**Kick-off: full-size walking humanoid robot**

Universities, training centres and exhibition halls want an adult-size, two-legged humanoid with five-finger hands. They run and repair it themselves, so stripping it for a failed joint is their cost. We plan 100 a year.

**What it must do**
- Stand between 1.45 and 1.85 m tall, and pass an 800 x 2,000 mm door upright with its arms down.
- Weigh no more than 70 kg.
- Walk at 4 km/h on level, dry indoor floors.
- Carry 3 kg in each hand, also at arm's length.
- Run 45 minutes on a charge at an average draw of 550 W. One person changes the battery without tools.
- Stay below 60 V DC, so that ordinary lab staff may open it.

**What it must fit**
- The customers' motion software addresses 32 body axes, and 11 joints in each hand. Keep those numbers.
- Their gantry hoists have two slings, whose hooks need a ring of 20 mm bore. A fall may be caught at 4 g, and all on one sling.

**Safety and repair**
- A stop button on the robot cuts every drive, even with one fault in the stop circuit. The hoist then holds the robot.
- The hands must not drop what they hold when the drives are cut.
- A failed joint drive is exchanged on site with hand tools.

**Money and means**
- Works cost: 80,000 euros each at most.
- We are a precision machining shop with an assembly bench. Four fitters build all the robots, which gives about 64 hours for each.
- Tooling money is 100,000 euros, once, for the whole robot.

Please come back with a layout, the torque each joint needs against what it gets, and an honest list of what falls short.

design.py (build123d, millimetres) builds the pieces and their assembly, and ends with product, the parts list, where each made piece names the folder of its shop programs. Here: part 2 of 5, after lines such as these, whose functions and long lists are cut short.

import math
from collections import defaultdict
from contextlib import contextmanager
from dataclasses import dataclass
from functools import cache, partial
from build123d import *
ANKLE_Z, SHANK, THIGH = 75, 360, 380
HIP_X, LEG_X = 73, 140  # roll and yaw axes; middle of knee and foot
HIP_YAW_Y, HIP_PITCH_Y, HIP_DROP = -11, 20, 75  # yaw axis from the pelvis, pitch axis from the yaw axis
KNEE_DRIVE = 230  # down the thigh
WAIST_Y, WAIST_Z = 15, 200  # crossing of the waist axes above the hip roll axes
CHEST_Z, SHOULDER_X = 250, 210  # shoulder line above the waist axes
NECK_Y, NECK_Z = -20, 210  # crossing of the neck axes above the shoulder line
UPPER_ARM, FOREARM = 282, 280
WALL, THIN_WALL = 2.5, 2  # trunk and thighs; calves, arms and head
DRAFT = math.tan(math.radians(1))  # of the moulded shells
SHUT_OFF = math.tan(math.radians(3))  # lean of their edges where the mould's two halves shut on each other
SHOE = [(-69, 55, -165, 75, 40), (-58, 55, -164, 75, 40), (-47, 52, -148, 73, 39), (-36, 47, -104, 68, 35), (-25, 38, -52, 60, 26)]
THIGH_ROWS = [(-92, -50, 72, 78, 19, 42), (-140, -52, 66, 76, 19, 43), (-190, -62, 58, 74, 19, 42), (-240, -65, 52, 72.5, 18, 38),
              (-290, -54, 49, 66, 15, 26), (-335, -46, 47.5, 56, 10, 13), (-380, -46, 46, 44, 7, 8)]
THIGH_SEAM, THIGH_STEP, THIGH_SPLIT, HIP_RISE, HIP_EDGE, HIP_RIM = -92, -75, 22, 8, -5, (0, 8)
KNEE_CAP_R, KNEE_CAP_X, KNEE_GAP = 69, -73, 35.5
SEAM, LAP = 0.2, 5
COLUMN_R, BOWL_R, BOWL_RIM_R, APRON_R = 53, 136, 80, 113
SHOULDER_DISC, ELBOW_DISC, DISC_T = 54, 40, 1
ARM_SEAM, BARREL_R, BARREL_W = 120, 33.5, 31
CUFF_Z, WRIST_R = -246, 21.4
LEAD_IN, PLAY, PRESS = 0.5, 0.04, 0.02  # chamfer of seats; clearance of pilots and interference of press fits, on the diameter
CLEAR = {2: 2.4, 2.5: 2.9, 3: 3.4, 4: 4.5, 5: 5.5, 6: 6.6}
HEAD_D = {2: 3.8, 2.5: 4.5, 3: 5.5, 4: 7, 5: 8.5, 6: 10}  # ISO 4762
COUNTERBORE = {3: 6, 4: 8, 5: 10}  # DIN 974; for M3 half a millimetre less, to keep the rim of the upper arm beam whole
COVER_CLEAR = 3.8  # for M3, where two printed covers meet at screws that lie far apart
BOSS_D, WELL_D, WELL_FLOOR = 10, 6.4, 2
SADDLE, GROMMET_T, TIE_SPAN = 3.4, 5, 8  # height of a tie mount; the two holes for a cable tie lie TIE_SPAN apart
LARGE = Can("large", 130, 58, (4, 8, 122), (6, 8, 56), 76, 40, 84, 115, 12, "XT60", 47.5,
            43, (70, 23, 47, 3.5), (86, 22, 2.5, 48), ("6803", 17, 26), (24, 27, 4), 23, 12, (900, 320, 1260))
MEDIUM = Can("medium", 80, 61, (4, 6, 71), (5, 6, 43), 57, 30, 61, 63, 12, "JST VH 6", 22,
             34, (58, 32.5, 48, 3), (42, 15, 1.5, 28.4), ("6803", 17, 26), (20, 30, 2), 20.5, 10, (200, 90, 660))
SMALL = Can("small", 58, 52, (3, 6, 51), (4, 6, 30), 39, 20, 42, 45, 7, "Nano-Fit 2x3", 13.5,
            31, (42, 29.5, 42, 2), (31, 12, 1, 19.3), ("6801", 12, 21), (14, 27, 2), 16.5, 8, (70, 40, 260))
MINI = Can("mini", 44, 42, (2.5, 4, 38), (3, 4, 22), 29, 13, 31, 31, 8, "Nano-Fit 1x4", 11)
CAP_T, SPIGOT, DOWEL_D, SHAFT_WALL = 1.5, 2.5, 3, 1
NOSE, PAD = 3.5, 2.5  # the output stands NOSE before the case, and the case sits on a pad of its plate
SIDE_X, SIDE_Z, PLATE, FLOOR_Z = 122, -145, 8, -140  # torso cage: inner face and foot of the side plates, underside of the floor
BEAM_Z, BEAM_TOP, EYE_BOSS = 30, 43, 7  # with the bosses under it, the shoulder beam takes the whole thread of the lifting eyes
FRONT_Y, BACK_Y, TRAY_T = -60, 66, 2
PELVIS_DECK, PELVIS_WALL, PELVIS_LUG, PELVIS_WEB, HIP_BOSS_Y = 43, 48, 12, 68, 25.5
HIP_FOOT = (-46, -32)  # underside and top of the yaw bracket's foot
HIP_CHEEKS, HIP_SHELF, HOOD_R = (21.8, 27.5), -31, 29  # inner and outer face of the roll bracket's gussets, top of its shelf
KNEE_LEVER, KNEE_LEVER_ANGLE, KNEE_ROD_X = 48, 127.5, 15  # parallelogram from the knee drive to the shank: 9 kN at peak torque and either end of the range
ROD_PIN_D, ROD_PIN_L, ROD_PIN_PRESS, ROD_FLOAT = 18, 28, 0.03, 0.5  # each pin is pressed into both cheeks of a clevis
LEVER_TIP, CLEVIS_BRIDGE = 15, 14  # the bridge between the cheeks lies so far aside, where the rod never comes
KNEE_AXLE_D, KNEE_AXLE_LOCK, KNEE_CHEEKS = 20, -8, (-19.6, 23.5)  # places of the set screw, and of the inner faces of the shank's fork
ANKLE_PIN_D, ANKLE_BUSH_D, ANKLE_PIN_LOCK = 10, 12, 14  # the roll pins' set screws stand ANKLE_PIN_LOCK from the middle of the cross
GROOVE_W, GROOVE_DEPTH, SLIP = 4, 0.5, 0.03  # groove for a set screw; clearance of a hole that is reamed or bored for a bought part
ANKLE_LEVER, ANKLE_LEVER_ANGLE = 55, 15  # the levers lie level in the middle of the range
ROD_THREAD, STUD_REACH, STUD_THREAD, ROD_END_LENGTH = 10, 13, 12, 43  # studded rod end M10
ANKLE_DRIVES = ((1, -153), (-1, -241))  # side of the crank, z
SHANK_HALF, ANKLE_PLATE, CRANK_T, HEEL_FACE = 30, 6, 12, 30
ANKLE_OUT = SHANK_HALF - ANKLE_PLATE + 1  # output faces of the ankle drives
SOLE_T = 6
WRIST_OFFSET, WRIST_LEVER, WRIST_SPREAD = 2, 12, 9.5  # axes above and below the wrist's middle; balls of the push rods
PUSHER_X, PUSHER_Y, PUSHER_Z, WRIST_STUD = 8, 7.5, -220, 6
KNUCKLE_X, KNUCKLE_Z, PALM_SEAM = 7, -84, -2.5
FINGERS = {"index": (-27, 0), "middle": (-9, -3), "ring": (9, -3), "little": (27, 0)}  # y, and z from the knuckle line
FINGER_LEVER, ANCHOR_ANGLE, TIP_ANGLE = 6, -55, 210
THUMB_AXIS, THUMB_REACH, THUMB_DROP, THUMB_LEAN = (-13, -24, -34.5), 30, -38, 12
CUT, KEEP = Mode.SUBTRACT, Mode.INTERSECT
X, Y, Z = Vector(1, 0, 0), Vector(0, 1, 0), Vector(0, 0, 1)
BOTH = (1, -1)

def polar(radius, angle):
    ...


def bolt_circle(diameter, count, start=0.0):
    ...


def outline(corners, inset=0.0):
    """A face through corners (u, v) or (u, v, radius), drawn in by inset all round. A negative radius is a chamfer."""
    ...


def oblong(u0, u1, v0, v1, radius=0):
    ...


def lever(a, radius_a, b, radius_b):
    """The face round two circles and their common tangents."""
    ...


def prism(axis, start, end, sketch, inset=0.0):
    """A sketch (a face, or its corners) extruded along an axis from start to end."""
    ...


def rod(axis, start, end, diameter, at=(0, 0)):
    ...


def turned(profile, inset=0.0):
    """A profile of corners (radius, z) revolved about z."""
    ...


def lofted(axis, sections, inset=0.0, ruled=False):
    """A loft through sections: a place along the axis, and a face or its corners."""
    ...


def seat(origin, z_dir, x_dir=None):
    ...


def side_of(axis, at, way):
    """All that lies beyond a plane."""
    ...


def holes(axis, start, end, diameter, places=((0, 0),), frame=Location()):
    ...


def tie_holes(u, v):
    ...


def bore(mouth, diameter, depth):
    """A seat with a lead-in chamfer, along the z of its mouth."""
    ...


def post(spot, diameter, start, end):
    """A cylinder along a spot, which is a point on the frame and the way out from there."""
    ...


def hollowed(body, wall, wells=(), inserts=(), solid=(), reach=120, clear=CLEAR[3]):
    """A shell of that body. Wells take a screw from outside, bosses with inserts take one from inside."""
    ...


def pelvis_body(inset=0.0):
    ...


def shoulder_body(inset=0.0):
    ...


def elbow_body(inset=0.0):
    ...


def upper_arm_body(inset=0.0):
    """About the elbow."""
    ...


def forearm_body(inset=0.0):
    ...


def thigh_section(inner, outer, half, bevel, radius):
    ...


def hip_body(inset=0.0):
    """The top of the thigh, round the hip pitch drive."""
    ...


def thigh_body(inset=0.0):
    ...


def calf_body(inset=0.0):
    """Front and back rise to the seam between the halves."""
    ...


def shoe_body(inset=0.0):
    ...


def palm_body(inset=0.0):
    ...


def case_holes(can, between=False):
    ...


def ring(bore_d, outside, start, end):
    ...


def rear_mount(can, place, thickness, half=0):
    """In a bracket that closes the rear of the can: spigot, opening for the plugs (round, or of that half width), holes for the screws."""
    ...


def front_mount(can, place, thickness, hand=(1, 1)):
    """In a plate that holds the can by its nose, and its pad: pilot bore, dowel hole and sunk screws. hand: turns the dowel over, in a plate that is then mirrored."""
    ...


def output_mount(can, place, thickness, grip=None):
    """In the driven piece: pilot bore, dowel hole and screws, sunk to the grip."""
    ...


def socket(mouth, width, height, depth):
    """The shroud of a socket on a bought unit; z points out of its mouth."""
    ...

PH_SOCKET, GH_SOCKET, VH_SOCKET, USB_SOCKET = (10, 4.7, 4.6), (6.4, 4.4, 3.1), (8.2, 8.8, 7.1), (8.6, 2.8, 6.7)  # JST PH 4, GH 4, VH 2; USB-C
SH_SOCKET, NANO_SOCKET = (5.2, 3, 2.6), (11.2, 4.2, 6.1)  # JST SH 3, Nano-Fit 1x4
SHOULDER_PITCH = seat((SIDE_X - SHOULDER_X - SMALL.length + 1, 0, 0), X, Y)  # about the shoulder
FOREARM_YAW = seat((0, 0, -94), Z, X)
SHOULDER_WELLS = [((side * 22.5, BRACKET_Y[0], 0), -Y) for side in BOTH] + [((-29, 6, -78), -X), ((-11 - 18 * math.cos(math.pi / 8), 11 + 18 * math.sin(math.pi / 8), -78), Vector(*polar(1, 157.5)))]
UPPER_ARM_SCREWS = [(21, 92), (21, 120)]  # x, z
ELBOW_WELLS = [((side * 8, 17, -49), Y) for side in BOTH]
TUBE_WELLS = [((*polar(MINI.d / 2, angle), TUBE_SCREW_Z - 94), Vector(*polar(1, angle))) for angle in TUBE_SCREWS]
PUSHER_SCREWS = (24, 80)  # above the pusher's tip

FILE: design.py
def make_forearm_spine():
    """A channel that hangs on the rear of the yaw drive, carries the wrist's two cylinders and ends in the wrist's fork."""
    pivot = WRIST_OFFSET - FOREARM
    plate, channel = (half + [(-y, *rest) for y, *rest in reversed(half)] for half in (
        [(21, -100), (21, -128, 20), (15, -150, 40), (15, -204, 20), (7.3, -236, 40), (7.3, pivot - 4)],
        [(14, -100, 3.2), (14, -128, 20), (11, -148, 20), (11, -208, 2), (25, -208), (25, pivot - 5)]))
    with BuildPart() as piece:
        add(prism("x", -10, 4, plate))
        add(prism("y", -25, 25, [(-10, -100), (-10, -210), (-4, -210), (-4, pivot - 4, 3.9), (4, pivot - 4, 3.9), (4, -100)]), mode=KEEP)
        add(prism("x", -10, -4, channel), mode=CUT)
        add(prism("x", 1, 4, [(-25, -208), (25, -208), (25, -130), (14, -130), (14, -112), (-14, -112), (-14, -130), (-25, -130)]), mode=CUT)  # seat of the cylinders
        add(prism("x", -4, 4, [(-3.7, pivot - 5), (-3.7, pivot + 15, 3.2), (3.7, pivot + 15, 3.2), (3.7, pivot - 5)]), mode=CUT)
        add(prism("x", -4, 4, [(-14, -124, 6), (14, -124, 6), (14, -100, 3.2), (-14, -100, 3.2)]), mode=CUT)  # cable way
        add(prism("z", -100, -94, [(*at, 3) for at in bolt_circle(42 / math.cos(math.pi / 6), 6)]))  # the cover's bosses pass its flats
        rear_mount(MINI, FOREARM_YAW, 7)
        holes("x", -4, 1, CLEAR[3], [(side * PUSHER_Y, PUSHER_Z + z) for side in BOTH for z in PUSHER_SCREWS])
        holes("y", -8, 8, 3 - PRESS, [(0, pivot)])
    return piece.part


@cache
def shoulder_shell():
    gap = [(-60, -78), (-22, -70), (0, -30), (27, -22), (60, -40), (60, 40), (-60, 40)]  # what the shoulder link sweeps
    with BuildPart() as shell:
        add(hollowed(shoulder_body, THIN_WALL, SHOULDER_WELLS))
        add(prism("y", -35, 35, gap) & prism("x", -60, 60, oblong(-35, 35, -80, 60, 14)), mode=CUT)
        for side in BOTH:
            holes("y", side * 49.4, side * 51, SHOULDER_DISC + 0.4)
    return shell.part


def make_shoulder_cover(side):
    with BuildPart() as piece:
        add(shoulder_shell())
        add(side_of("y", side * SEAM / 2, -side), mode=CUT)
    return piece.part


@cache
def upper_arm_shell():
    return hollowed(upper_arm_body, THIN_WALL, [((x, 16, z), Y) for x, z in UPPER_ARM_SCREWS], [((x, -16, z), -Y) for x, z in UPPER_ARM_SCREWS])


def make_upper_arm_cover(side):
    with BuildPart() as piece:
        add(upper_arm_shell())
        add(side_of("y", side * SEAM / 2, -side), mode=CUT)
    return piece.part


@cache
def elbow_shell():
    with BuildPart() as shell:
        add(hollowed(elbow_body, THIN_WALL, ELBOW_WELLS))
        add(prism("x", -BARREL_W - 1, BARREL_W + 1, [(-50, 40), (-50, -75), (-21, -37), (21, -37), (50, -75), (50, 40)]), mode=CUT)
        holes("z", -60, -52.8, MINI.d + 1)
        for side in BOTH:
            holes("x", side * 44.4, side * 46, ELBOW_DISC + 0.4)
    return shell.part


def make_elbow_cover(side):
    with BuildPart() as piece:
        add(elbow_shell())
        add(side_of("x", side * SEAM / 2, -side), mode=CUT)
    return piece.part


def make_forearm_cover():
    with BuildPart() as piece:
        add(hollowed(forearm_body, THIN_WALL, TUBE_WELLS))
    return piece.part


def make_cuff():
    top, low = CUFF_Z + 4, -FOREARM - 1  # a gap to the hand leaves the wrist its whole range
    with BuildPart() as piece:
        add(turned([(22.75, top), (27.5, top, 1.5), (27.5, top - 7, 1.5), (24.8, top - 8.5), (WRIST_R, -268, 40), (WRIST_R, low, 0.8),
                    (WRIST_R - 1.3, low), (WRIST_R - 1.3, -268), (21, CUFF_Z), (22.57, CUFF_Z)]))
    return piece.part


# ================================================================ wrist and hand, about the middle of the wrist; the palm faces -x
WRIST_LINK = math.dist((PUSHER_X, PUSHER_Y, PUSHER_Z - WRIST_STUD), (WRIST_LEVER, WRIST_SPREAD, -FOREARM))
FORK_SCREWS, FORK_END = [(0, -19.2), (0, -25.1)], -27.7
KEY, GLUE_PLAY = oblong(-2, 2, -2, 2), 0.2  # square of a finger drive's hub; play of keys and pins that are glued into nylon
DRIVE_SCREWS = (16, 36)  # above a finger drive's axis
PALM_WELLS = [((17, 0, z), X) for z in (-46, -66)]
DRIVE_HALF, NOSE_HALF, SIDE_PLAY, OUTLET = 6.5, 3, 0.2, (-8, 0, 39.5)  # half widths of a finger drive, play of a fork on its nose, where its lead comes out
BOARD_X, CONTROLLER_SCREWS = (-1.4, -0.2), [(side * 18, -60) for side in BOTH]  # faces of the hand controller; its screws go into the ribs between the drives
SERVO_PORT, HAND_PORT = (-4.5, -54), (-4.3, 0, -57)  # x and z of the mouths of its six sockets for the drives; mouth of its inlet
PALM_SCREWS = [(side * 18, -69) for side in BOTH]
THUMB_SEAT = Pos(THUMB_REACH, 0, THUMB_DROP) * Rot(0, -THUMB_LEAN, 0)


def make_wrist_cylinder():
    """About the tip of its rod at mid stroke."""
    with BuildPart() as piece:
        add(prism("z", 18, 88, oblong(-7, 7, -7, 7, 2)))
        holes("z", 18, 62, 5.06)
        holes("x", -7, -3, 3, [(0, z) for z in PUSHER_SCREWS])
        for side in BOTH:
            socket(seat((side * 3.4, 0, 90), Z, Y), *PH_SOCKET)
    return piece.part


def make_wrist_pusher():
    with BuildPart() as piece:
        add(rod("z", 0, 46, 5))
        holes("z", 0, 5, 3)
    return piece.part


def make_ball_stud(thread, length, ball, neck, reach, crown=0):
    """crown: where a flat ends the ball, from its middle."""
    with BuildPart() as piece:
        add([rod("z", -length, 0, thread), rod("z", 0, reach, neck)])
        add(prism("z", 0, reach / 5, bolt_circle(1.75 * thread, 6)))
        with Locations((0, 0, reach)):
            Sphere(ball / 2)
        if crown:
            add(side_of("z", reach + crown, 1), mode=CUT)
    return piece.part


def make_wrist_link():
    """From the eye on the hand's ball up to the cup on the cylinder's ball."""
    with BuildPart() as piece:
        add(rod("y", -1.2, 1.2, 8.6))
        add(turned([(0, 3.5), (1.1, 3.5), (1.1, 12), (1.5, 14), (1.5, WRIST_LINK - 8), (4, WRIST_LINK - 4), (4, WRIST_LINK + 1.2), (0, WRIST_LINK + 1.2)]))
        with Locations(Rot(90, 0, 0), Pos(0, 0, WRIST_LINK)):
            Sphere(3.03, mode=CUT)
    return piece.part


def make_wrist_cross():
    with BuildPart() as piece:
        add(prism("y", -3.65, 3.65, oblong(-4.55, 4.55, -5.5, 5.5, -1)))
        holes("y", -4, 4, 3 + SLIP, [(0, WRIST_OFFSET)])
        holes("x", -5, 5, 3 + SLIP, [(0, -WRIST_OFFSET)])
    return piece.part


def make_wrist_fork():
    """Fork and horn of the wrist; slim enough for the forearm cover and the cuff to pass over it."""
    with BuildPart() as piece:
        add(prism("y", -3.5, 3.5, [(-7.5, 1.5), (-4.6, 1.5), (-4.6, -11, 3.2), (4.6, -11, 3.2), (4.6, 3.2), (15.2, 3.2, 3), (15.2, -3.2, 3), (7.5, -9, 4),
                                   (7.5, FORK_END), (-2, FORK_END), (-7.5, -14)]))
        holes("x", -8, 7.8, 3 - PRESS, [(0, -WRIST_OFFSET)])
        holes("y", -4, 4, 3, [(WRIST_LEVER, 0)])
        holes("x", -8, 7.5, 3, FORK_SCREWS)
    return piece.part


def make_palm_frame():
    """Seat of the wrist fork and of the thumb's swing drive, and the plate that carries the finger drives."""
    half = [(7, -16.5), (16, -28), (19, -41, 4), (33, -43, 3), (33, -75)]
    with BuildPart() as piece:
        add(prism("x", -6, 17, half + [(-y, *rest) for y, *rest in reversed(half)]))
        add([prism("x", -6, 14, oblong(-40, 40, -80, -41)), prism("x", -6, 7.5, oblong(-40, 40, FORK_END, 0)), prism("x", 12.5, 17, oblong(-40, 40, FORK_END - 0.5, 0))], mode=CUT)
        add([prism("x", BOARD_X[1], 14, oblong(y - 2.45, y + 2.45, -64, -48, 1)) for y, _ in CONTROLLER_SCREWS])  # each drive lies against a rib
        holes("x", BOARD_X[1], 7, 2, CONTROLLER_SCREWS)
        holes("x", 7.5, 12.5, CLEAR[3], FORK_SCREWS)
        holes("x", 14, 17, CLEAR[2], [(y, KNUCKLE_Z + z + up) for y, z in FINGERS.values() for up in DRIVE_SCREWS])
        add(prism("x", 2, 17, oblong(-15, 15, THUMB_AXIS[2] - 3.5, THUMB_AXIS[2] + 3.5, 3.4)), mode=CUT)
        holes("x", 14, 17, CLEAR[2], PALM_SCREWS)
        holes("x", -6, 2, CLEAR[2], [(side * (THUMB_AXIS[1] + up), THUMB_AXIS[2]) for side in BOTH for up in DRIVE_SCREWS])
        holes("x", 14, 17, 3, [at[1:] for at, _ in PALM_WELLS])
    return piece.part


def make_finger_drive():
    """About the knuckle: motor, driver and planetary stage along z, worm wheel and its encoder in the nose, anchor pin for the coupler, outlet of its lead."""
    x, _, z = OUTLET
    with BuildPart() as piece:
        add(prism("z", 10, 42, oblong(-7, 7, -DRIVE_HALF, DRIVE_HALF, 1.5)))
        add(prism("y", -NOSE_HALF, NOSE_HALF, lever((0, 0), 6.95, (0, 11), 6.9)))
        add(rod("y", 0, 4.6, 2, polar(FINGER_LEVER, ANCHOR_ANGLE)))
        add(rod("x", x + 0.5, -7, 3, (0, z)))
        holes("y", -NOSE_HALF, NOSE_HALF, 7.06)
        holes("x", 1.5, 7, 2, [(0, z) for z in DRIVE_SCREWS])
    return piece.part


def make_finger_hub():
    with BuildPart() as piece:
        add(rod("y", -3, 3, 7))
        add(prism("y", -3, 3, KEY), mode=CUT)
    return piece.part


def make_finger_key():
    with BuildPart() as piece:
        add(prism("y", -8, 8, KEY))
    return piece.part


def make_proximal(lengths):
    length = lengths[0]
    with BuildPart() as piece:
        add(prism("y", -8.2, 8.2, lever((0, 0), 8.8, (0, -length), 8.2)))
        fillet(piece.edges().filter_by(lambda edge: abs(edge.center().Y) > 8), 2.4)
        add(prism("y", -4.8, 4.8, [(-10, 10), (10, 10), (10, -7), (6.6, -9), (5, 10 - length), (10, 7 - length), (10, -length - 10), (-10, -length - 10)]), mode=CUT)
        add(rod("y", -4.8, -NOSE_HALF - SIDE_PLAY, 14))  # thrust pads either side of the drive's nose; the second leaves the coupler its way
        add(prism("y", NOSE_HALF + SIDE_PLAY, 4.8, [(1, -1.5), (1, 7), (-7, 7, 6.9), (-7, -1.5)]))
        add(prism("y", -9, 9, KEY, -GLUE_PLAY / 2), mode=CUT)
        holes("y", -9, 9, 3 + GLUE_PLAY, [(0, -length)])
    return piece.part


def make_distal(lengths):
    length = lengths[1]
    with BuildPart() as piece:
        add(prism("y", -7.8, 7.8, [(7.8, -9), (7, -length / 2, 40), (2, -length - 0.5, 5), (-9, -length + 1.5, 5), (-7, -length / 2, 40), (-7, -9)]))
        fillet(piece.edges().filter_by(lambda edge: abs(edge.center().Y) > 7.7 and edge.center().Z < -9.1), 4.2)
        add(prism("y", -4.5, 3, lever((0, 0), 7.9, (0, -10), 6.2)))
        holes("y", -5, 5, 3.3)
        holes("y", -5, 5, 2 + GLUE_PLAY, [polar(FINGER_LEVER, TIP_ANGLE)])
    return piece.part


def coupler_length(lengths):
    x, z = polar(FINGER_LEVER, TIP_ANGLE)
    return math.dist(polar(FINGER_LEVER, ANCHOR_ANGLE), (x, z - lengths[0]))


def make_coupler(lengths):
    ends = [(0, 0), (coupler_length(lengths), 0)]
    with BuildPart() as piece:
        add(prism("z", 0, 1.2, lever(ends[0], 2.1, ends[1], 2.1)))
        holes("z", 0, 1.2, 2.2, ends)
    return piece.part


def make_hand_controller():
    """A socket for each finger, and between them those of the thumb's two drives."""
    x, z = SERVO_PORT
    with BuildPart() as piece:
        add(prism("x", *BOARD_X, oblong(-33, 33, -63, -50, 2)))
        add([prism("x", -3.4, BOARD_X[0], oblong(side * 8, side * 13, -62, -57.5)) for side in BOTH])
        holes("x", *BOARD_X, CLEAR[2], CONTROLLER_SCREWS)
        for y, _ in (*FINGERS.values(), *CONTROLLER_SCREWS):
            socket(seat((x, y, z), -X, Y), *SH_SOCKET)
        socket(seat(HAND_PORT, Z, Y), *PH_SOCKET)
    return piece.part


def make_thumb_base():
    """About its swing axis: a fork on the swing drive's key, and a sleeve for the thumb's own drive."""
    with BuildPart() as piece:
        add(THUMB_SEAT * prism("z", 10, 45, oblong(-9, 9, -8.5, 8.5, 3.4)))
        fillet(piece.faces().sort_by(Axis.Z)[-1].edges(), 3)
        add(prism("z", -8, 8, lever((0, 0), 6, (14, 0), 6)))
        add(prism("z", -4.8, 4.8, oblong(-8, 9.5, -9, 9)), mode=CUT)
        add([rod("z", side * (NOSE_HALF + SIDE_PLAY), side * 4.8, 9) for side in BOTH])  # thrust pads
        add(prism("z", -9, 9, KEY, -GLUE_PLAY / 2), mode=CUT)
        add(THUMB_SEAT * prism("z", 9, 42.2, oblong(-7.3, 7, -6.7, 6.7, 1.2)), mode=CUT)
        add(THUMB_SEAT * prism("z", 9, 42.2, oblong(-10.5, -7, -2, 2)), mode=CUT)  # for the drive's lead
        holes("x", 7, 10, CLEAR[2], [(0, z) for z in DRIVE_SCREWS], THUMB_SEAT)
    return piece.part


@cache
def palm_shell():
    with BuildPart() as shell:
        add(hollowed(palm_body, 1.6, PALM_WELLS))
        with Locations(Rot(0, 90, 0)):
            Sphere(WRIST_R + 2, mode=CUT)
    return shell.part


def make_hand_back():
    with BuildPart() as piece:
        add(palm_shell())
        add(side_of("x", PALM_SEAM, -1), mode=CUT)
    return piece.part


def make_palm_cover(side):
    with BuildPart() as piece:
        add(palm_shell())
        add(side_of("x", PALM_SEAM, 1), mode=CUT)
        add(prism("x", -30, 0, oblong(side * -12, side * -60, -66, -24, 5)), mode=CUT)  # where the thumb swings
        add([rod("x", -20, 14, 4.6, at) & palm_body(0.8) for at in PALM_SCREWS])
        holes("x", 6, 14, 1.7, PALM_SCREWS)
    return piece.part


# ================================================================ pelvis and left leg
WAIST_YAW = seat((0, WAIST_Y, PELVIS_DECK - MEDIUM.length + 1), Z, Y)  # about the middle of the pelvis
HIP_ROLL = seat((0, PELVIS_WALL + MEDIUM.length - 1, 0), -Y, X)  # about the roll axis
HIP_YAW = seat((0, HIP_YAW_Y, -46), -Z, Y)
HIP_PITCH = seat((LARGE.length + 1, 0, 0), -X, Z)  # about the hip pitch axis, in the middle of the leg
KNEE_SEAT = seat((-5 - LARGE.length, 0, -KNEE_DRIVE), X, Z)
HIP_SPAN = LEG_X - HIP_X
HUB_Y, HUB_HOLES = 94, [(x, y) for x in (-33, 33) for y in (-13, 13)]
PELVIS_WELLS = [((side * x, y, PELVIS_DECK + 4.5), X * side) for x, y in ((62, -2), (71, 62)) for side in BOTH]
PELVIS_SIGNS = {-84: [(0, 10), (-30, -30), (30, -30)], 141: [(0, 3), (-45, 3), (45, 3)]}  # x, z on the covers' front and rear faces: for the gaps at waist and hips
HIP_WELLS = [((side * 7, HIP_YAW_Y - 35, HIP_SHELF), Z) for side in BOTH]
HIP_CAP_WELLS = [((2, side * 58, -62), X) for side in BOTH]
THIGH_SCREWS = [(side * y, z) for y, z in ((55, -108), (55, -140)) for side in BOTH] + [(38, -304)]
KNEE_CAP_SCREWS = bolt_circle(2 * KNEE_CAP_R - 11, 3, 90)
CALF_SCREWS = [(SHANK_HALF, 4, -96), (21.5, 0, -294)]  # face of the shank, y, z
SHANK_WAY = (-28, -197)  # for the lead between the ankle drives
FOOT_SCREWS = [(side * 10, y) for y in (-20, 38) for side in BOTH]
SHOE_WELLS = [((side * 36, y, SOLE_T - ANKLE_Z + PLATE), Z) for y in (-118, 20) for side in BOTH]
HEEL = polar(ANKLE_LEVER, ANKLE_LEVER_ANGLE)
KNEE_PIVOT = polar(KNEE_LEVER, KNEE_LEVER_ANGLE)
SHANK_SLOT = (KNEE_ROD_X - ROD_FLOAT, KNEE_ROD_X + PLATE + ROD_FLOAT)  # of the clevis, in x
CRANK_SLOT = tuple(5 + x for x in SHANK_SLOT)  # above the knee drive's output face
SLOT_FLOOR = LEVER_TIP + ROD_FLOAT  # from the pin


def ankle_seat(crank, z):
    return seat((crank * (ANKLE_OUT - MEDIUM.length), 0, z), X * crank, -Z)


def ankle_rod_length(drive):
    """Between the middles of the balls."""
    return math.hypot(ANKLE_OUT + CRANK_T - HEEL_FACE, SHANK + ANKLE_DRIVES[drive][1])


def calf_wells(side):
    return [((side * x, y, z), X * side) for x, y, z in CALF_SCREWS]


def make_pelvis_frame():
    """A web round the back of the waist drive joins the two lugs, and carries the hip pitch torque from one leg to the other."""
    top = PELVIS_DECK + PLATE
    deck, lugs, web = (half + [(-x, *rest) for x, *rest in reversed(half)] for half in (
        [(62, -30, 18), (62, 10, 12), (71, 28, 10), (71, 78, 10), (37, 112.5, 8)],
        [(28, -24, 12), (45, -41, 20), (HIP_X + 41, -41, 40.5), (HIP_X + 41, 30, 40), (71, top)],
        [(28, -24, 12), (38, -34), (71, -1), (71, top)]))
    with BuildPart() as piece:
        add([prism("y", PELVIS_WALL - PELVIS_LUG, PELVIS_WALL + PAD, lugs), prism("y", PELVIS_WALL, PELVIS_WEB, web)])
        holes("y", PELVIS_WALL + PAD, PELVIS_WEB, MEDIUM.d + 1, [(side * HIP_X, 0) for side in BOTH])
        holes("z", -41, PELVIS_DECK - PAD, MEDIUM.d + 1, [(0, WAIST_Y)])
        add(prism("z", PELVIS_DECK, top, deck))
        add(prism("z", PELVIS_DECK - PAD, PELVIS_DECK, deck) & side_of("y", PELVIS_WALL, -1))
        for side in BOTH:
            front_mount(MEDIUM, Pos(side * HIP_X, 0, 0) * HIP_ROLL, PELVIS_LUG)
        front_mount(MEDIUM, WAIST_YAW, PLATE)
        add([post(spot, 3, -9, 0) for spot in PELVIS_WELLS], mode=CUT)
        holes("z", PELVIS_DECK, top, CLEAR[3], [(x, y + HUB_Y) for x, y in HUB_HOLES])
        holes("z", PELVIS_DECK + 4, top, HEAD_D[3] + 0.6, [(x, y + HUB_Y) for x, y in HUB_HOLES])
    return piece.part


def make_hip_roll_bracket():
    """Two gussets under the hood tie the yaw drive's shelf to the boss, and carry the hip pitch torque round the corner."""
    (inner, outer), front = HIP_CHEEKS, HIP_YAW_Y - 40
    with BuildPart() as piece:
        add(prism("x", -outer, outer, [(35, 0), (HIP_BOSS_Y, 0), (HIP_BOSS_Y, -11, 6), (4, -11, 30), (-36, HIP_SHELF), (-36, -46), (35, -46, 4)]))
        add(prism("z", HIP_SHELF, 0, oblong(-inner, inner, front, HIP_BOSS_Y, 5.1)), mode=CUT)
        add(rod("y", HIP_BOSS_Y, PELVIS_WALL - 1, 2 * outer))
        add(prism("z", -46, HIP_SHELF, [(-outer, 30), (-outer, 21, 12), (-40, 3, 30), (-40, front, 39.5), (40, front, 39.5), (40, 3, 30), (outer, 21, 12), (outer, 30)]))
        output_mount(MEDIUM, HIP_ROLL * Rot(0, 0, 90), PELVIS_WALL - 1 - HIP_BOSS_Y)
        rear_mount(MEDIUM, HIP_YAW, 15, inner - 0.3)
        holes("z", 0, SPIGOT, MEDIUM.room - 2, frame=HIP_YAW)  # room for the driver's parts
        holes("z", -15, -11, HEAD_D[4] + 0.4, case_holes(MEDIUM), HIP_YAW)
        holes("z", HIP_SHELF - 10, HIP_SHELF, 3, [at[:2] for at, _ in HIP_WELLS])
    return piece.part


def hip_hood_body(inset=0.0):
    return lofted("y", [(y, [(-r, HIP_SHELF - inset), (-r, r, r - 0.5), (r, r, r - 0.5), (r, HIP_SHELF - inset)])
                        for y, r in ((HIP_YAW_Y - 43 + inset, 24 - inset), (HIP_YAW_Y - 38, HOOD_R - inset), (HIP_BOSS_Y - 0.5 + inset, HOOD_R - inset))], ruled=True)


def make_hip_hood():
    with BuildPart() as piece:
        add(hollowed(hip_hood_body, THIN_WALL, HIP_WELLS))
        add(prism("y", -37, HIP_BOSS_Y, oblong(-HIP_CHEEKS[1], HIP_CHEEKS[1], HIP_SHELF, -5), -0.2), mode=CUT)
        add(seat((0, HIP_YAW_Y - 43, 0), -Y) * turned([(0, 0), (19, 0), (17, 2.5), (12, 2.5), (11, 1), (0, 1)]))
    return piece.part


@cache
def make_hip_yaw_bracket():
    """About the yaw axis, at the height of the pitch axis."""
    with BuildPart() as piece:
        add(prism("x", 46, 59, [(HIP_PITCH_Y - 36, -32), (HIP_PITCH_Y + 36, -32), (HIP_PITCH_Y + 36, 36, 35.9), (HIP_PITCH_Y - 36, 36, 35.9)]))
        add(rod("x", 59, HIP_SPAN + 1, 70, (HIP_PITCH_Y, 0)))
        add(prism("z", *HIP_FOOT, [(59, HIP_PITCH_Y - 36), (59, HIP_PITCH_Y + 36), (40, HIP_PITCH_Y + 36, 10), (-30, 18, 29), (-30, -41, 29), (43, HIP_PITCH_Y - 36, 12)]))
        holes("z", *HIP_FOOT, 12, [(38, HIP_PITCH_Y + 6)])  # cable way
        output_mount(MEDIUM, Pos(0, -HIP_YAW_Y, HIP_DROP) * HIP_YAW, HIP_FOOT[1] - HIP_FOOT[0], 10)
        output_mount(LARGE, Pos(HIP_SPAN, HIP_PITCH_Y, 0) * HIP_PITCH, 22, 14)
    return piece.part


def make_thigh_beam():
    """Carries the hip pitch drive on its outer face and the knee drive on its inner one."""
    with BuildPart() as piece:
        add(prism("x", -18, 2, lever((0, 0), 67, (0, -KNEE_DRIVE), 67)))
        add(prism("x", -18, 2, lever((0, -KNEE_DRIVE), 67, (0, -THIGH), 23)))
        add(prism("x", -18, -6, oblong(-80, 80, -80, 80)), mode=CUT)
        add(rod("x", 2, 2 + PAD, LARGE.d + 2))
        holes("x", -18, -6 - PAD, 140, [(0, -KNEE_DRIVE)])
        add(prism("x", -18, 2, oblong(-42, 42, -150, -94, 14)), mode=CUT)  # window, and cable way
        add(prism("x", -18, -3, [(-30, -309, 9), (30, -309, 9), (19, -350, 9), (-19, -350, 9)]), mode=CUT)
        front_mount(LARGE, HIP_PITCH, PLATE)
        front_mount(LARGE, KNEE_SEAT, PLATE)
        bore(seat((2, 0, -THIGH), -X), KNEE_AXLE_D, 20)
        holes("z", -THIGH - 24, -THIGH, 4, [(KNEE_AXLE_LOCK, 0)])
        holes("x", -18, 2, CLEAR[3], sorted({(side * y, z) for y, z in THIGH_SCREWS for side in BOTH}) + [at[1:] for at, _ in HIP_CAP_WELLS])
    return piece.part


def clevis_ear(side):
    """On a lever along x, with its bridge to that side."""
    return lever((KNEE_LEVER, 0), LEVER_TIP, (KNEE_LEVER, side * CLEVIS_BRIDGE), LEVER_TIP)


def clevis_bridge(side):
    return (clevis_ear(side) & outline(oblong(0, 2 * KNEE_LEVER, side * SLOT_FLOOR, side * KNEE_LEVER))).face()


def clevis_lever(hub, side):
    face = (lever((0, 0), hub, (KNEE_LEVER, 0), LEVER_TIP) + clevis_ear(side)).face()
    return face.fillet_2d(10.5, [face.vertices().sort_by_distance((KNEE_LEVER - LEVER_TIP, side * hub, 0))[0]])


def make_knee_crank():
    """On the output face, with its lever along x."""
    inner, outer = CRANK_SLOT
    with BuildPart() as piece:
        add(rod("z", 0, 8, 70))
        add([prism("z", 8, inner, clevis_lever(35, -1)), prism("z", inner, outer, clevis_bridge(-1)), prism("z", outer, outer + PLATE, clevis_ear(-1))])
        output_mount(LARGE, Pos(0, 0, -LARGE.length), inner, 8)
        bore(seat((KNEE_LEVER, 0, outer + PLATE), -Z), ROD_PIN_D, outer)
    return piece.part


def make_knee_rod():
    length = THIGH - KNEE_DRIVE
    half = [(-14.5, 14.5, 14.4), (9, 14.5, 14), (26, 8, 30), (length - 26, 8, 30), (length - 9, 14.5, 14), (length + 14.5, 14.5, 14.4)]
    with BuildPart() as piece:
        add(prism("z", 0, PLATE, half + [(x, -y, r) for x, y, r in reversed(half)]))
        for x in (0, length):
            bore(seat((x, 0, PLATE), -Z), ROD_PIN_D + 2, PLATE)
    return piece.part


def groove(diameter, at):
    """Corners of the groove in which a set screw holds a pin."""
    r, floor = (diameter - PLAY) / 2, diameter / 2 - GROOVE_DEPTH
    return [(r, at - GROOVE_W / 2), (floor, at - GROOVE_W / 2), (floor, at + GROOVE_W / 2), (r, at + GROOVE_W / 2)]


def make_rod_pin(stock=0):
    """stock: what is left on the diameter for grinding."""
    r = (ROD_PIN_D + ROD_PIN_PRESS + stock) / 2
    with BuildPart() as piece:
        add(turned([(0, 0), (r, 0, -LEAD_IN - stock / 2), (r, ROD_PIN_L, -LEAD_IN - stock / 2), (0, ROD_PIN_L)]))
    return piece.part


def make_flanged_bush(shaft, outside, length, flange_d, flange_t):
    inside = (shaft + PLAY) / 2
    with BuildPart() as piece:
        add(turned([(inside, -flange_t), (flange_d / 2, -flange_t), (flange_d / 2, 0), (outside / 2 + PRESS, 0), (outside / 2 + PRESS, length, -0.3), (inside, length)]))
    return piece.part


def make_knee_axle():
    """Along the knee axis. It stands in the thigh beam, and the shank's bushes turn on its ends."""
    r = (KNEE_AXLE_D - PLAY) / 2
    with BuildPart() as piece:
        add(turned([(0, -30), (r, -30, -0.5), *groove(KNEE_AXLE_D, KNEE_AXLE_LOCK), (r, 34, -0.5), (0, 34)]))
    return piece.part


@cache
def make_shank_beam(hand=1):
    """About the knee: fork and lever of the knee, seats of the two ankle drives, fork of the ankle."""
    (_, upper), (_, lower) = ANKLE_DRIVES
    (inner, outer), lean = SHANK_SLOT, Rot(0, 0, KNEE_LEVER_ANGLE)
    behind = [(21, upper + 40.3, 12), (65.7, upper, 44), (16.8, (upper + lower) / 2, 10.5), (65.7, lower, 44), (12, lower - 48.4, 20)]  # waisted for the cranks' tips
    with BuildPart() as piece:
        add(prism("x", -SHANK_HALF, SHANK_HALF, [(-21, 21, 20.9), (21, 21, 20.9), *behind, (12, -SHANK - 12, 11.9), (-12, -SHANK - 12, 11.9), (-12, -305, 40),
                                                 (-44, lower - 16, 44), (-44, upper + 14, 44), (-21, -90, 60)]))
        add(prism("x", outer, 34.8, lean * clevis_lever(20.8, 1)))
        for side in BOTH:
            add(prism("x", side * 21.5, side * SHANK_HALF, oblong(-50, 50, -400, lower - 46)), mode=CUT)
        add(prism("y", -60, 60, oblong(*KNEE_CHEEKS, -52, 90, 10.5)), mode=CUT)
        add([prism("x", inner, outer, lean * clevis_bridge(1)), prism("x", inner - PLATE, inner, lean * clevis_ear(1))])
        add(prism("y", -60, 60, oblong(-13, 13, -SHANK - 40, -SHANK + 48, 10.5)), mode=CUT)
        for crank, z in ANKLE_DRIVES:
            holes("x", -crank * SHANK_HALF, crank * (SHANK_HALF - ANKLE_PLATE - PAD), MEDIUM.d + 1, [(0, z)])
            front_mount(MEDIUM, ankle_seat(crank, z), ANKLE_PLATE, (1, hand))
        holes("x", -SHANK_HALF, SHANK_HALF, 14, [SHANK_WAY])
        holes("x", -SHANK_HALF, 35, KNEE_AXLE_D + 3)
        bore(seat((34.8, *KNEE_PIVOT), -X), ROD_PIN_D, 30)
        holes("x", -22, 22, ANKLE_BUSH_D, [(0, -SHANK)])
        add([post(spot, 3, -9, 0) for spot in calf_wells(1) + calf_wells(-1)], mode=CUT)
    return piece.part


def make_ankle_crank():
    """Its lever bridges the plate of the shank between the hub and the boss for the stud."""
    with BuildPart() as piece:
        add(prism("z", ANKLE_PLATE, CRANK_T, lever((0, 0), 28, (ANKLE_LEVER, 0), 10)))
        add([rod("z", 0, ANKLE_PLATE, 56), rod("z", 0, ANKLE_PLATE, 20, (ANKLE_LEVER, 0))])
        output_mount(MEDIUM, Pos(0, 0, -MEDIUM.length), CRANK_T, 6)
        holes("z", 0, CRANK_T, ROD_THREAD, [(ANKLE_LEVER, 0)])
    return piece.part


def make_rod_end():
    """About its ball; the rod screws in along z."""
    with BuildPart() as piece:
        add(prism("x", -3.5, 3.5, lever((0, 0), 13, (0, 20), 5.5)))
        add(turned([(0, 18), (4.5, 18), (7.5, 24), (7.5, ROD_END_LENGTH), (0, ROD_END_LENGTH)]))
        holes("z", ROD_END_LENGTH - 17, ROD_END_LENGTH, ROD_THREAD)
        with Locations(Rot(0, 90, 0)):
            Sphere(9.53, mode=CUT)
    return piece.part


def make_ankle_rod(drive):
    """It screws 14 into each rod end; jam nuts lock the length and the turn of the eyes."""
    length, r = round(ankle_rod_length(drive) - 2 * ROD_END_LENGTH, 2), ROD_THREAD / 2
    end = [(0, -14), (r, -14, -1), (r, 6), (r - 1.1, 6), (r - 1.1, 9), (r + 1, 9)]
    with BuildPart() as piece:
        add(turned(end + [(r, length - z, *rest) for r, z, *rest in reversed(end)]))
    return piece.part


def make_ankle_pin(start, end, lock):
    """From the middle of the cross. A set screw stands in its groove."""
    r = (ANKLE_PIN_D - PLAY) / 2
    with BuildPart() as piece:
        add(turned([(0, start), (r, start, -0.5), *groove(ANKLE_PIN_D, lock), (r, end, -0.5), (0, end)]))
    return piece.part


def make_ankle_cross():
    """One pin passes through it for pitch, and two stand in it for roll."""
    with BuildPart() as piece:
        add(prism("z", -9, 10.5, oblong(-12, 12, -20, 20, -3)))
        holes("x", -12, 12, ANKLE_PIN_D)
        holes("y", -20, 20, ANKLE_PIN_D)
        holes("z", 0, 10.5, 4, [(0, k * ANKLE_PIN_LOCK) for k in (-1, 0, 1)])
    return piece.part


def make_ankle_block():
    """About the ankle: two lugs for the cross, and the heel post with the studs of the rods."""
    base, (y, z) = SOLE_T + PLATE - ANKLE_Z, HEEL
    half = [(17, base), (17, -22, 12), (HEEL_FACE, -2, 8), (HEEL_FACE, z + 12)]
    with BuildPart() as piece:
        add(prism("x", -HEEL_FACE, HEEL_FACE, [(-29.5, base), (-29.5, 11), (-21, 11), (-21, base + 14, 12), (21, base + 14, 12), (21, 11), (29.5, 11), (29.5, -22, 6.2),
                                               (y - 11, -22, 6.2), (y - 11, z + 11, 10.9), (y + 11, z + 11, 10.9), (y + 11, -2, 10), (46, -36, 20), (46, base)]))
        add(prism("y", -30, 70, half + [(-x, *rest) for x, *rest in reversed(half)]), mode=KEEP)
        for side in BOTH:
            add(prism("y", -30, 36, [(0, 11), (side * 11, 11, 10.9), (side * 11, -24, 12), (side * 18, -42), (side * 31, -42), (side * 31, 12), (0, 12)]), mode=CUT)
        holes("y", -30, 30, ANKLE_BUSH_D)
        holes("y", 36, 70, ANKLE_BUSH_D + 1)  # way in for the rear roll pin
        for side in BOTH:
            holes("x", side * (HEEL_FACE - STUD_THREAD - 4), side * HEEL_FACE, ROD_THREAD, [HEEL])
        holes("z", base, base + 12, 5, FOOT_SCREWS)
    return piece.part


def sole_outline():
    _, half, front, back, radius = SHOE[0]
    return oblong(-half, half, front, back, radius)


def make_foot_plate():
    low = SOLE_T - ANKLE_Z
    with BuildPart() as piece:
        add(prism("z", low, low + PLATE, sole_outline(), 5.5))
        holes("z", low, low + PLATE, CLEAR[5], FOOT_SCREWS)
        holes("z", low, low + 5, HEAD_D[5] + 0.6, FOOT_SCREWS)
        holes("z", low, low + PLATE, 3, [at[:2] for at, _ in SHOE_WELLS])
        add(prism("z", low, low + PLATE, oblong(-24, 24, -135, -60, 14)), mode=CUT)
    return piece.part


def make_sole():
    with BuildPart() as piece:
        add(prism("z", 0, SOLE_T, sole_outline()))
        holes("z", 0, SOLE_T, 10, FOOT_SCREWS)
    return piece.part


def make_shoe():
    with BuildPart() as piece:
        add(hollowed(shoe_body, 3, SHOE_WELLS))
        top, half, front, back, radius = SHOE[-1]
        add(prism("z", top - 6, top + 1, oblong(-half, half, front, back, radius), 2), mode=CUT)
    return piece.part


@cache
def pelvis_shell():
    with BuildPart() as shell:
        add(hollowed(pelvis_body, WALL, PELVIS_WELLS))
        holes("z", -24, 40, MEDIUM.d + 3, [(0, WAIST_Y)])
        holes("z", 40, 60, 60, [(0, WAIST_Y)])
        add(prism("y", WAIST_Y - 5, 112, oblong(-HIP_X - 42, HIP_X + 42, -42, 42, 41.9)), mode=CUT)
        for side in BOTH:
            add(prism("y", WAIST_Y - 5, PELVIS_WALL + PAD + 1, [(side * 70, 30), (side * 70, 52.6), (side * 95, 40.5), (side * 95, 30)]), mode=CUT)
    return shell.part


def make_pelvis_cover(side):
    with BuildPart() as piece:
        add(pelvis_shell())
        add(side_of("y", WAIST_Y + side * SEAM / 2, -side), mode=CUT)
    return piece.part


@cache
def make_hip_cover():
    with BuildPart() as piece:
        add(hollowed(hip_body, WALL, inserts=HIP_CAP_WELLS))
        add(side_of("x", HIP_EDGE, -1), mode=CUT)
        add(side_of("z", THIGH_SEAM + 0.6, -1), mode=CUT)
        add(prism("x", -30, HIP_RIM[1], oblong(-100, 100, THIGH_STEP, 100)) - prism("x", -30, 30, hip_arch(), 7), mode=CUT)  # seat of the rim
    return piece.part


def hip_arch():
    half = THIGH_ROWS[0][3]
    return [(-half, THIGH_STEP - 10), (-half, HIP_RISE + half, half - 0.1), (half, HIP_RISE + half, half - 0.1), (half, THIGH_STEP - 10)]


@cache
def make_hip_rim():
    """The rounded guard along the hip cover's inner edge, in front; its lap is bonded inside the cover."""
    (inner, outer), arch = HIP_RIM, hip_arch()
    with BuildPart() as piece:
        add(lofted("x", [(inner, outline(arch, 5)), ((inner + outer) / 2, outline(arch, 1.5)), (outer, outline(arch, 0.8))], ruled=True))
        add(prism("x", outer, outer + LAP, arch, WALL + 0.1))
        add(prism("x", -30, 30, arch, 7), mode=CUT)
        add(prism("x", -30, 30, oblong(-90, -8, THIGH_STEP + 0.6, 100)), mode=KEEP)
    return piece.part

@cache
def thigh_shell():
    vents = [(x + 3.5 * (row % 2), -171 - 6 * row) for row in range(9) for x in (-12, -5, 2, 9)[: 4 - row % 2] if row not in (0, 8) or -12 < x < 9]
    with BuildPart() as shell:
        add(hollowed(thigh_body, WALL, [((-18, *at), -X) for at in THIGH_SCREWS], [((2, *at), X) for at in THIGH_SCREWS], clear=COVER_CLEAR))
        for side, top in ((-1, -318), (1, -312)):
            add(prism("y", 0, side * 90, oblong(-KNEE_GAP, KNEE_GAP, -460, top, 14 if side < 0 else 3)), mode=CUT)
        holes("y", -90, -55, 3.2, vents)
        for side in BOTH:
            holes("x", side * 45.4, side * 50, ELBOW_DISC + 0.4, [(0, -THIGH)])
    return shell.part


@cache
def make_thigh_outer_cover():
    with BuildPart() as piece:
        add(thigh_shell())
        add(side_of("x", THIGH_SPLIT + SEAM, -1) - [rod("x", 1, 30, BOSS_D + 1, at) for at in THIGH_SCREWS], mode=CUT)
    return piece.part


@cache
def make_thigh_inner_cover():
    section = thigh_section(*THIGH_ROWS[0][1:])
    with BuildPart() as piece:
        add(thigh_shell())
        add(side_of("x", THIGH_SPLIT, 1) + [rod("x", 1, 30, BOSS_D + 1, at) for at in THIGH_SCREWS], mode=CUT)
        add(prism("z", THIGH_SEAM, THIGH_STEP, section) - prism("z", THIGH_SEAM, THIGH_STEP - WALL, section, WALL) - side_of("x", -6.5, 1))  # step under the hip
        place = Pos(0, 0, -KNEE_DRIVE) * Rot(0, 90, 0)
        add(place * ring(2 * KNEE_CAP_R - 20, 2 * KNEE_CAP_R - 2, KNEE_CAP_X + 3, KNEE_CAP_X + 6))  # flange for the round cap
        add([rod("x", KNEE_CAP_X + 3, KNEE_CAP_X + 8, 5.5, (y, z - KNEE_DRIVE)) for y, z in KNEE_CAP_SCREWS])
        holes("x", KNEE_CAP_X, KNEE_CAP_X + 8, 1.7, KNEE_CAP_SCREWS, Pos(0, 0, -KNEE_DRIVE))
    return piece.part


def make_knee_drive_cap():
    with BuildPart() as piece:
        add(turned([(0, 1), (KNEE_CAP_R - 10, 1), (KNEE_CAP_R - 10, 0), (KNEE_CAP_R, 0), (KNEE_CAP_R, 3, 2), (0, 3)]))
        holes("z", 0, 3, 2.5, KNEE_CAP_SCREWS)
        holes("z", 1.5, 3, 4.8, KNEE_CAP_SCREWS)
    return piece.part


@cache
def calf_zone(side):
    """What a half covers: it is cut away round the knee, and behind where the rods come out."""
    edge = [(-70, 7.5), (-70, -303.5), (13, -303.5), (18, -276, 16), (90, -270), (90, -65), (19, -65, 6), (10, -28, 20), (-24, -26, 16), (-30.5, 7.5)]
    return lofted("x", [(side * (SEAM / 2 + x), outline(edge, x * SHUT_OFF)) for x in (0, 70)], ruled=True)


def calf_bosses(side):
    return [seat(*spot) * turned([(0, 0), (BOSS_D / 2, 0), (BOSS_D / 2 + 45 * DRAFT, 45), (0, 45)]) for spot in calf_wells(side)]


def calf_screw_wells(side):
    profile = [(0, 0), (CLEAR[3] / 2, 0), (CLEAR[3] / 2, WELL_FLOOR), (WELL_D / 2, WELL_FLOOR), (WELL_D / 2 + 45 * DRAFT, 45), (0, 45)]
    return [seat(*spot) * turned(profile) for spot in calf_wells(side)]


def make_calf_cover(side):
    with BuildPart() as piece:
        add(calf_body())
        add(calf_zone(side), mode=KEEP)
        add(calf_body(THIN_WALL) - calf_bosses(side), mode=CUT)
        add(calf_screw_wells(side), mode=CUT)
    return piece.part


# ================================================================ waist, about the crossing of its axes
WAIST_PITCH = seat((58 + MEDIUM.length, 0, 0), -X, -Z)
WAIST_ROLL = seat((0, 30, 0), -Y, X)
YOKE_X, SADDLE_T = 58 + NOSE, 13  # outer face of the yoke, thickness of the saddle's upright
BOWL_SCREWS = [(-38, side * 12) for side in BOTH]
SADDLE_SCREWS = [(side * 24, y) for side in BOTH for y in (-18, 26)]
CROSS_TIE_X, CROSS_TIE_Y = 40, 34  # a cable tie holds the leads on the floor of a pocket in the cross's cable way, clear of the yoke


def make_waist_yoke():
    low = PELVIS_DECK + 1 - WAIST_Z
    with BuildPart() as piece:
        add(prism("y", -42, 42, [(-43, -134), (38, -134), (YOKE_X, -98, 20), (YOKE_X, 42), (51, 42), (51, -62, 30), (31, -100, 30), (31, -124, 6.5), (-43, -124)]))
        add(prism("x", -50, YOKE_X, [(-22, -134), (22, -134), (22, -70, 60), (42, -18, 42), (42, 42, 41.9), (-42, 42, 41.9), (-42, -18, 42), (-22, -70, 60)]), mode=KEEP)
        add(rod("z", low, -124, 56))
        output_mount(MEDIUM, Pos(0, -WAIST_Y, -WAIST_Z) * WAIST_YAW * Rot(0, 0, 30), 32)
        front_mount(MEDIUM, WAIST_PITCH, PLATE)
        holes("z", -134, -124, CLEAR[3], BOWL_SCREWS)
        holes("x", 20, YOKE_X, 22, [(0, -78)])  # cable way
    return piece.part


def make_waist_cross():
    with BuildPart() as piece:
        add(rod("x", 42, 58, 56))
        add(prism("x", 42, 50, oblong(0, 30, -28, 28)))
        add(prism("y", 30, 38, [(50, -28), (50, 28), (39, 28, 12), (14, 40, 40), (-40, 40, 39.9), (-40, -40, 39.9), (14, -40, 40), (39, -28, 12)]))
        add(prism("x", 42, 58, oblong(10, 40, -5.5, 5.5)), mode=CUT)  # cable way
        add(prism("x", CROSS_TIE_X, 58, oblong(28.5, 45, -7, 7, 5.5)), mode=CUT)
        holes("x", 28, CROSS_TIE_X, CLEAR[3], [(CROSS_TIE_Y, side * TIE_SPAN / 2) for side in BOTH])
        output_mount(MEDIUM, WAIST_PITCH * Rot(0, 0, 90), 16, 11)
        rear_mount(MEDIUM, WAIST_ROLL, PLATE)
    return piece.part


def make_waist_saddle():
    top = CHEST_Z + FLOOR_Z
    half = [(32, -32, 31.9), (32, 14, 30), (19.5, 40, 20), (19.5, 62, 20), (32, 92, 20), (32, top)]  # its waist clears the yoke at full roll
    with BuildPart() as piece:
        add(prism("y", -31 - SADDLE_T, -31, half + [(-x, *rest) for x, *rest in reversed(half)]))
        add(prism("z", top - PLATE, top, [(-32, -31), (32, -31), (32, 34, 8), (-32, 34, 8)]))
        output_mount(MEDIUM, WAIST_ROLL, SADDLE_T, 11)
        holes("z", top - PLATE, top, 6, SADDLE_SCREWS)
    return piece.part


def make_waist_bowl():
    """The column on the pelvis, and the ball on which the torso's band tilts. Behind, a smaller apron clears the back"""
    low, top, back = PELVIS_DECK + 14 - WAIST_Z, -86, 25.5
    with BuildPart() as piece:
        for inset, mode in ((0, Mode.ADD), (WALL, CUT)):
            ball = Solid.make_sphere(BOWL_R - inset) & rod("z", low, top + inset, 2 * (BOWL_RIM_R - inset)) & side_of("y", back - inset, -1)
            add(ball + rod("z", low + inset, top + inset, 2 * (COLUMN_R - inset)), mode=mode)
        add((Solid.make_sphere(APRON_R) - Solid.make_sphere(APRON_R - WALL)) & prism("z", top - 14, top, oblong(-BOWL_R, BOWL_R, back, BOWL_R)))
        add(turned([(COLUMN_R - 1, -141), (COLUMN_R + 2, -141, -1), (COLUMN_R + 2, -136.5, -1.5), (COLUMN_R - 1, -136.5)]))  # bead round the column
        holes("z", low, -130, 57)
        add([rod("z", low + 1, -134, BOSS_D, at) for at in BOWL_SCREWS])
        holes("z", -141, -134, 4, BOWL_SCREWS)
    return piece.part


# ================================================================ torso, about the middle of the shoulder line
NECK_YAW = seat((0, NECK_Y, BEAM_TOP), Z, -Y)
FLOOR_SCREWS, FLOOR_DOWELS = ([(y, FLOOR_Z + PLATE / 2) for y in row] for row in ((-45, 3, 51), (-30, 36)))
BEAM_SCREWS, BEAM_DOWELS = ([(side * y, (BEAM_Z + BEAM_TOP) / 2) for side in BOTH] for y in (8, 21))  # a 4 g catch on one eye puts 8 kN on a dowel that shears at 25
LINER_SCREWS = [(side * 34, -54) for side in BOTH] + [(0, -125)]
TRAY_SCREWS = [(side * (SIDE_X + PLATE / 2), z) for side in BOTH for z in (-122, -60)]
SHELL_SCREWS = [(side * 16, z) for side in BOTH for z in (-156, 60)]  # y, z: into lugs of the armhole liners
COLLAR_WELLS = [((side * 48, 34, BEAM_TOP), Z) for side in BOTH]
EYES = [(side * 60, 108) for side in BOTH]
HANDLE_X, HANDLE_Y = 56, 122
BATTERY_Y, BATTERY_HALF, RAIL_X, RAIL_Y, RAIL_HALF, RAIL_H = 60, 42, 85, 66, 48, 8  # middles and half lengths; RAIL_X is that of the rails' screws
RAIL_SCREWS, DOCK_SCREWS = (-24, 24), [(side * 20, -BATTERY_HALF - 7) for side in BOTH]
BATTERY_SEAT, DOCK_NOSE = Pos(0, BATTERY_Y, FLOOR_Z + PLATE + RAIL_H), oblong(-14, 14, 4, 14, 2)
HATCH, HATCH_Y, HATCH_SCREWS = oblong(-109, 109, -138, -28, 6), 131, [(side * 84, z) for side in BOTH for z in (34, 72)]  # x, z; seat of the thumb screws
LUG_SCREWS, LUG_GRIP, DOCK_GAP = [(0, 9), (0, 18.5)], 13, 0.5  # the pack's lugs stop it DOCK_GAP short of the dock's body
DOCK_PLAY = 0.4  # round the dock's nose: the rails guide the pack, and the blades float
COMPUTER_Z, COMPUTER_SCREWS = -86, [(x, z) for x in (-37.5, 37.5) for z in (-37.5, 37.5)]  # VESA 75
POWER_Z, POWER_HOLES, STANDOFF = -86, [(x, z) for x in (-80, 80) for z in (-37, 37)], 14  # a standoff takes an M3 x 8 from each end
POWER_SUPPORTS = [(0, POWER_Z + side * 36) for side in BOTH]  # behind the sockets, for the push of the plugs
BATTERY_INLET, LEG_OUTLET, LEG_INLET = (62, 27, 3), (-27, -29, 3), (12, 14, 3)  # on their boards: x and y between the pegs, pairs of contacts
POWER_PORT, USB_PORTS, CAMERA_PORT = (32, 58, 14), (-36, -18, 0), -28
SENSOR_Z, LIGHT_Z = 8, -309
PANEL = {"Stop button": ((0, -186), 22), "Start button": ((52, -186), 16), "Charging socket": ((-52, -186), 16)}  # x, z and mounting hole
PANEL_Y = 114
FLOOR_TIES = [[(side * 41, 22), (side * 26, 66)] for side in BOTH]  # of the legs' supply and the waist's lead, which run under the battery


def make_torso_floor():
    with BuildPart() as piece:
        add(prism("z", 0, PLATE, [(-SIDE_X, FRONT_Y), (SIDE_X, FRONT_Y), (SIDE_X, BACK_Y), (HANDLE_X + 12, HANDLE_Y), (-HANDLE_X - 12, HANDLE_Y), (-SIDE_X, BACK_Y)]))
        for window in (oblong(-104, -52, -42, 28, 12), oblong(52, 104, -42, 28, 12), oblong(-44, 44, 76, 114, 12)):
            add(prism("z", 0, PLATE, window), mode=CUT)
        saddle = [(x, y + WAIST_Y) for x, y in SADDLE_SCREWS]
        holes("z", 0, PLATE, CLEAR[6], saddle)
        holes("z", 4, PLATE, 12, saddle)
        holes("z", 0, PLATE, CLEAR[4], [(side * RAIL_X, RAIL_Y + y) for side in BOTH for y in RAIL_SCREWS])
        holes("z", 0, PLATE, 3, [(x, y + BATTERY_Y) for x, y in DOCK_SCREWS])
        holes("z", 0, PLATE, CLEAR[3], [hole for row in FLOOR_TIES for at in row for hole in tie_holes(*at)])
        for side in BOTH:
            for d, places in ((4, FLOOR_SCREWS), (4 - PRESS, FLOOR_DOWELS)):
                holes("x", side * (SIDE_X - 11), side * SIDE_X, d, places, Pos(0, 0, -FLOOR_Z))
            holes("y", HANDLE_Y - 14, HANDLE_Y, 5, [(side * HANDLE_X, PLATE / 2)])
    return piece.part


def make_shoulder_beam():
    half = [(30, -48, 12), (SIDE_X, -28), (SIDE_X, 36), (75, 44, 12), (75, 123, 14.9), (45, 123, 14.9), (45, 46, 12)]
    with BuildPart() as piece:
        add(prism("z", BEAM_Z, BEAM_TOP, half + [(-x, *rest) for x, *rest in reversed(half)]))
        add([rod("z", BEAM_Z - EYE_BOSS, BEAM_Z, 28, at) for at in EYES])
        rear_mount(MINI, NECK_YAW, BEAM_TOP - BEAM_Z)
        holes("z", BEAM_Z - BEAM_TOP, -PLATE, HEAD_D[2.5] + 0.6, case_holes(MINI), NECK_YAW)
        holes("z", BEAM_Z - EYE_BOSS, BEAM_TOP, 10, EYES)
        holes("z", BEAM_Z, BEAM_TOP, 3, [at[:2] for at, _ in COLLAR_WELLS])
        for side in BOTH:
            holes("x", side * (SIDE_X - 16), side * SIDE_X, 5, BEAM_SCREWS)
            holes("x", side * (SIDE_X - 14), side * SIDE_X, 6 - PRESS, BEAM_DOWELS)
    return piece.part


@cache
def make_side_plate(hand=1):
    inner, outer, top = SIDE_X, SIDE_X + PLATE, BEAM_TOP + 3
    with BuildPart() as piece:
        add(prism("x", inner, outer, [(FRONT_Y, SIDE_Z, 16), (BACK_Y, SIDE_Z, 16), (BACK_Y, -45, 30), (44, 14, 40), (25, top, 4), (-25, top, 4), (-44, 14, 40), (FRONT_Y, -45, 30)]))
        add(prism("x", inner, outer, oblong(-40, 46, -120, -66, 14)), mode=CUT)
        add(rod("x", inner - PAD, inner, SMALL.d))
        front_mount(SMALL, Pos(SHOULDER_X, 0, 0) * SHOULDER_PITCH, PLATE, (hand, 1))
        for d, places, dowel, dowels in ((4, FLOOR_SCREWS, 4, FLOOR_DOWELS), (5, BEAM_SCREWS, 6, BEAM_DOWELS)):
            holes("x", inner, outer, CLEAR[d], places)
            holes("x", outer - d, outer, COUNTERBORE[d], places)
            holes("x", inner, outer, dowel + PRESS, dowels)
        holes("x", inner, outer, 3, LINER_SCREWS)
        holes("y", FRONT_Y, FRONT_Y + 9, 3, TRAY_SCREWS[:2])
    return piece.part
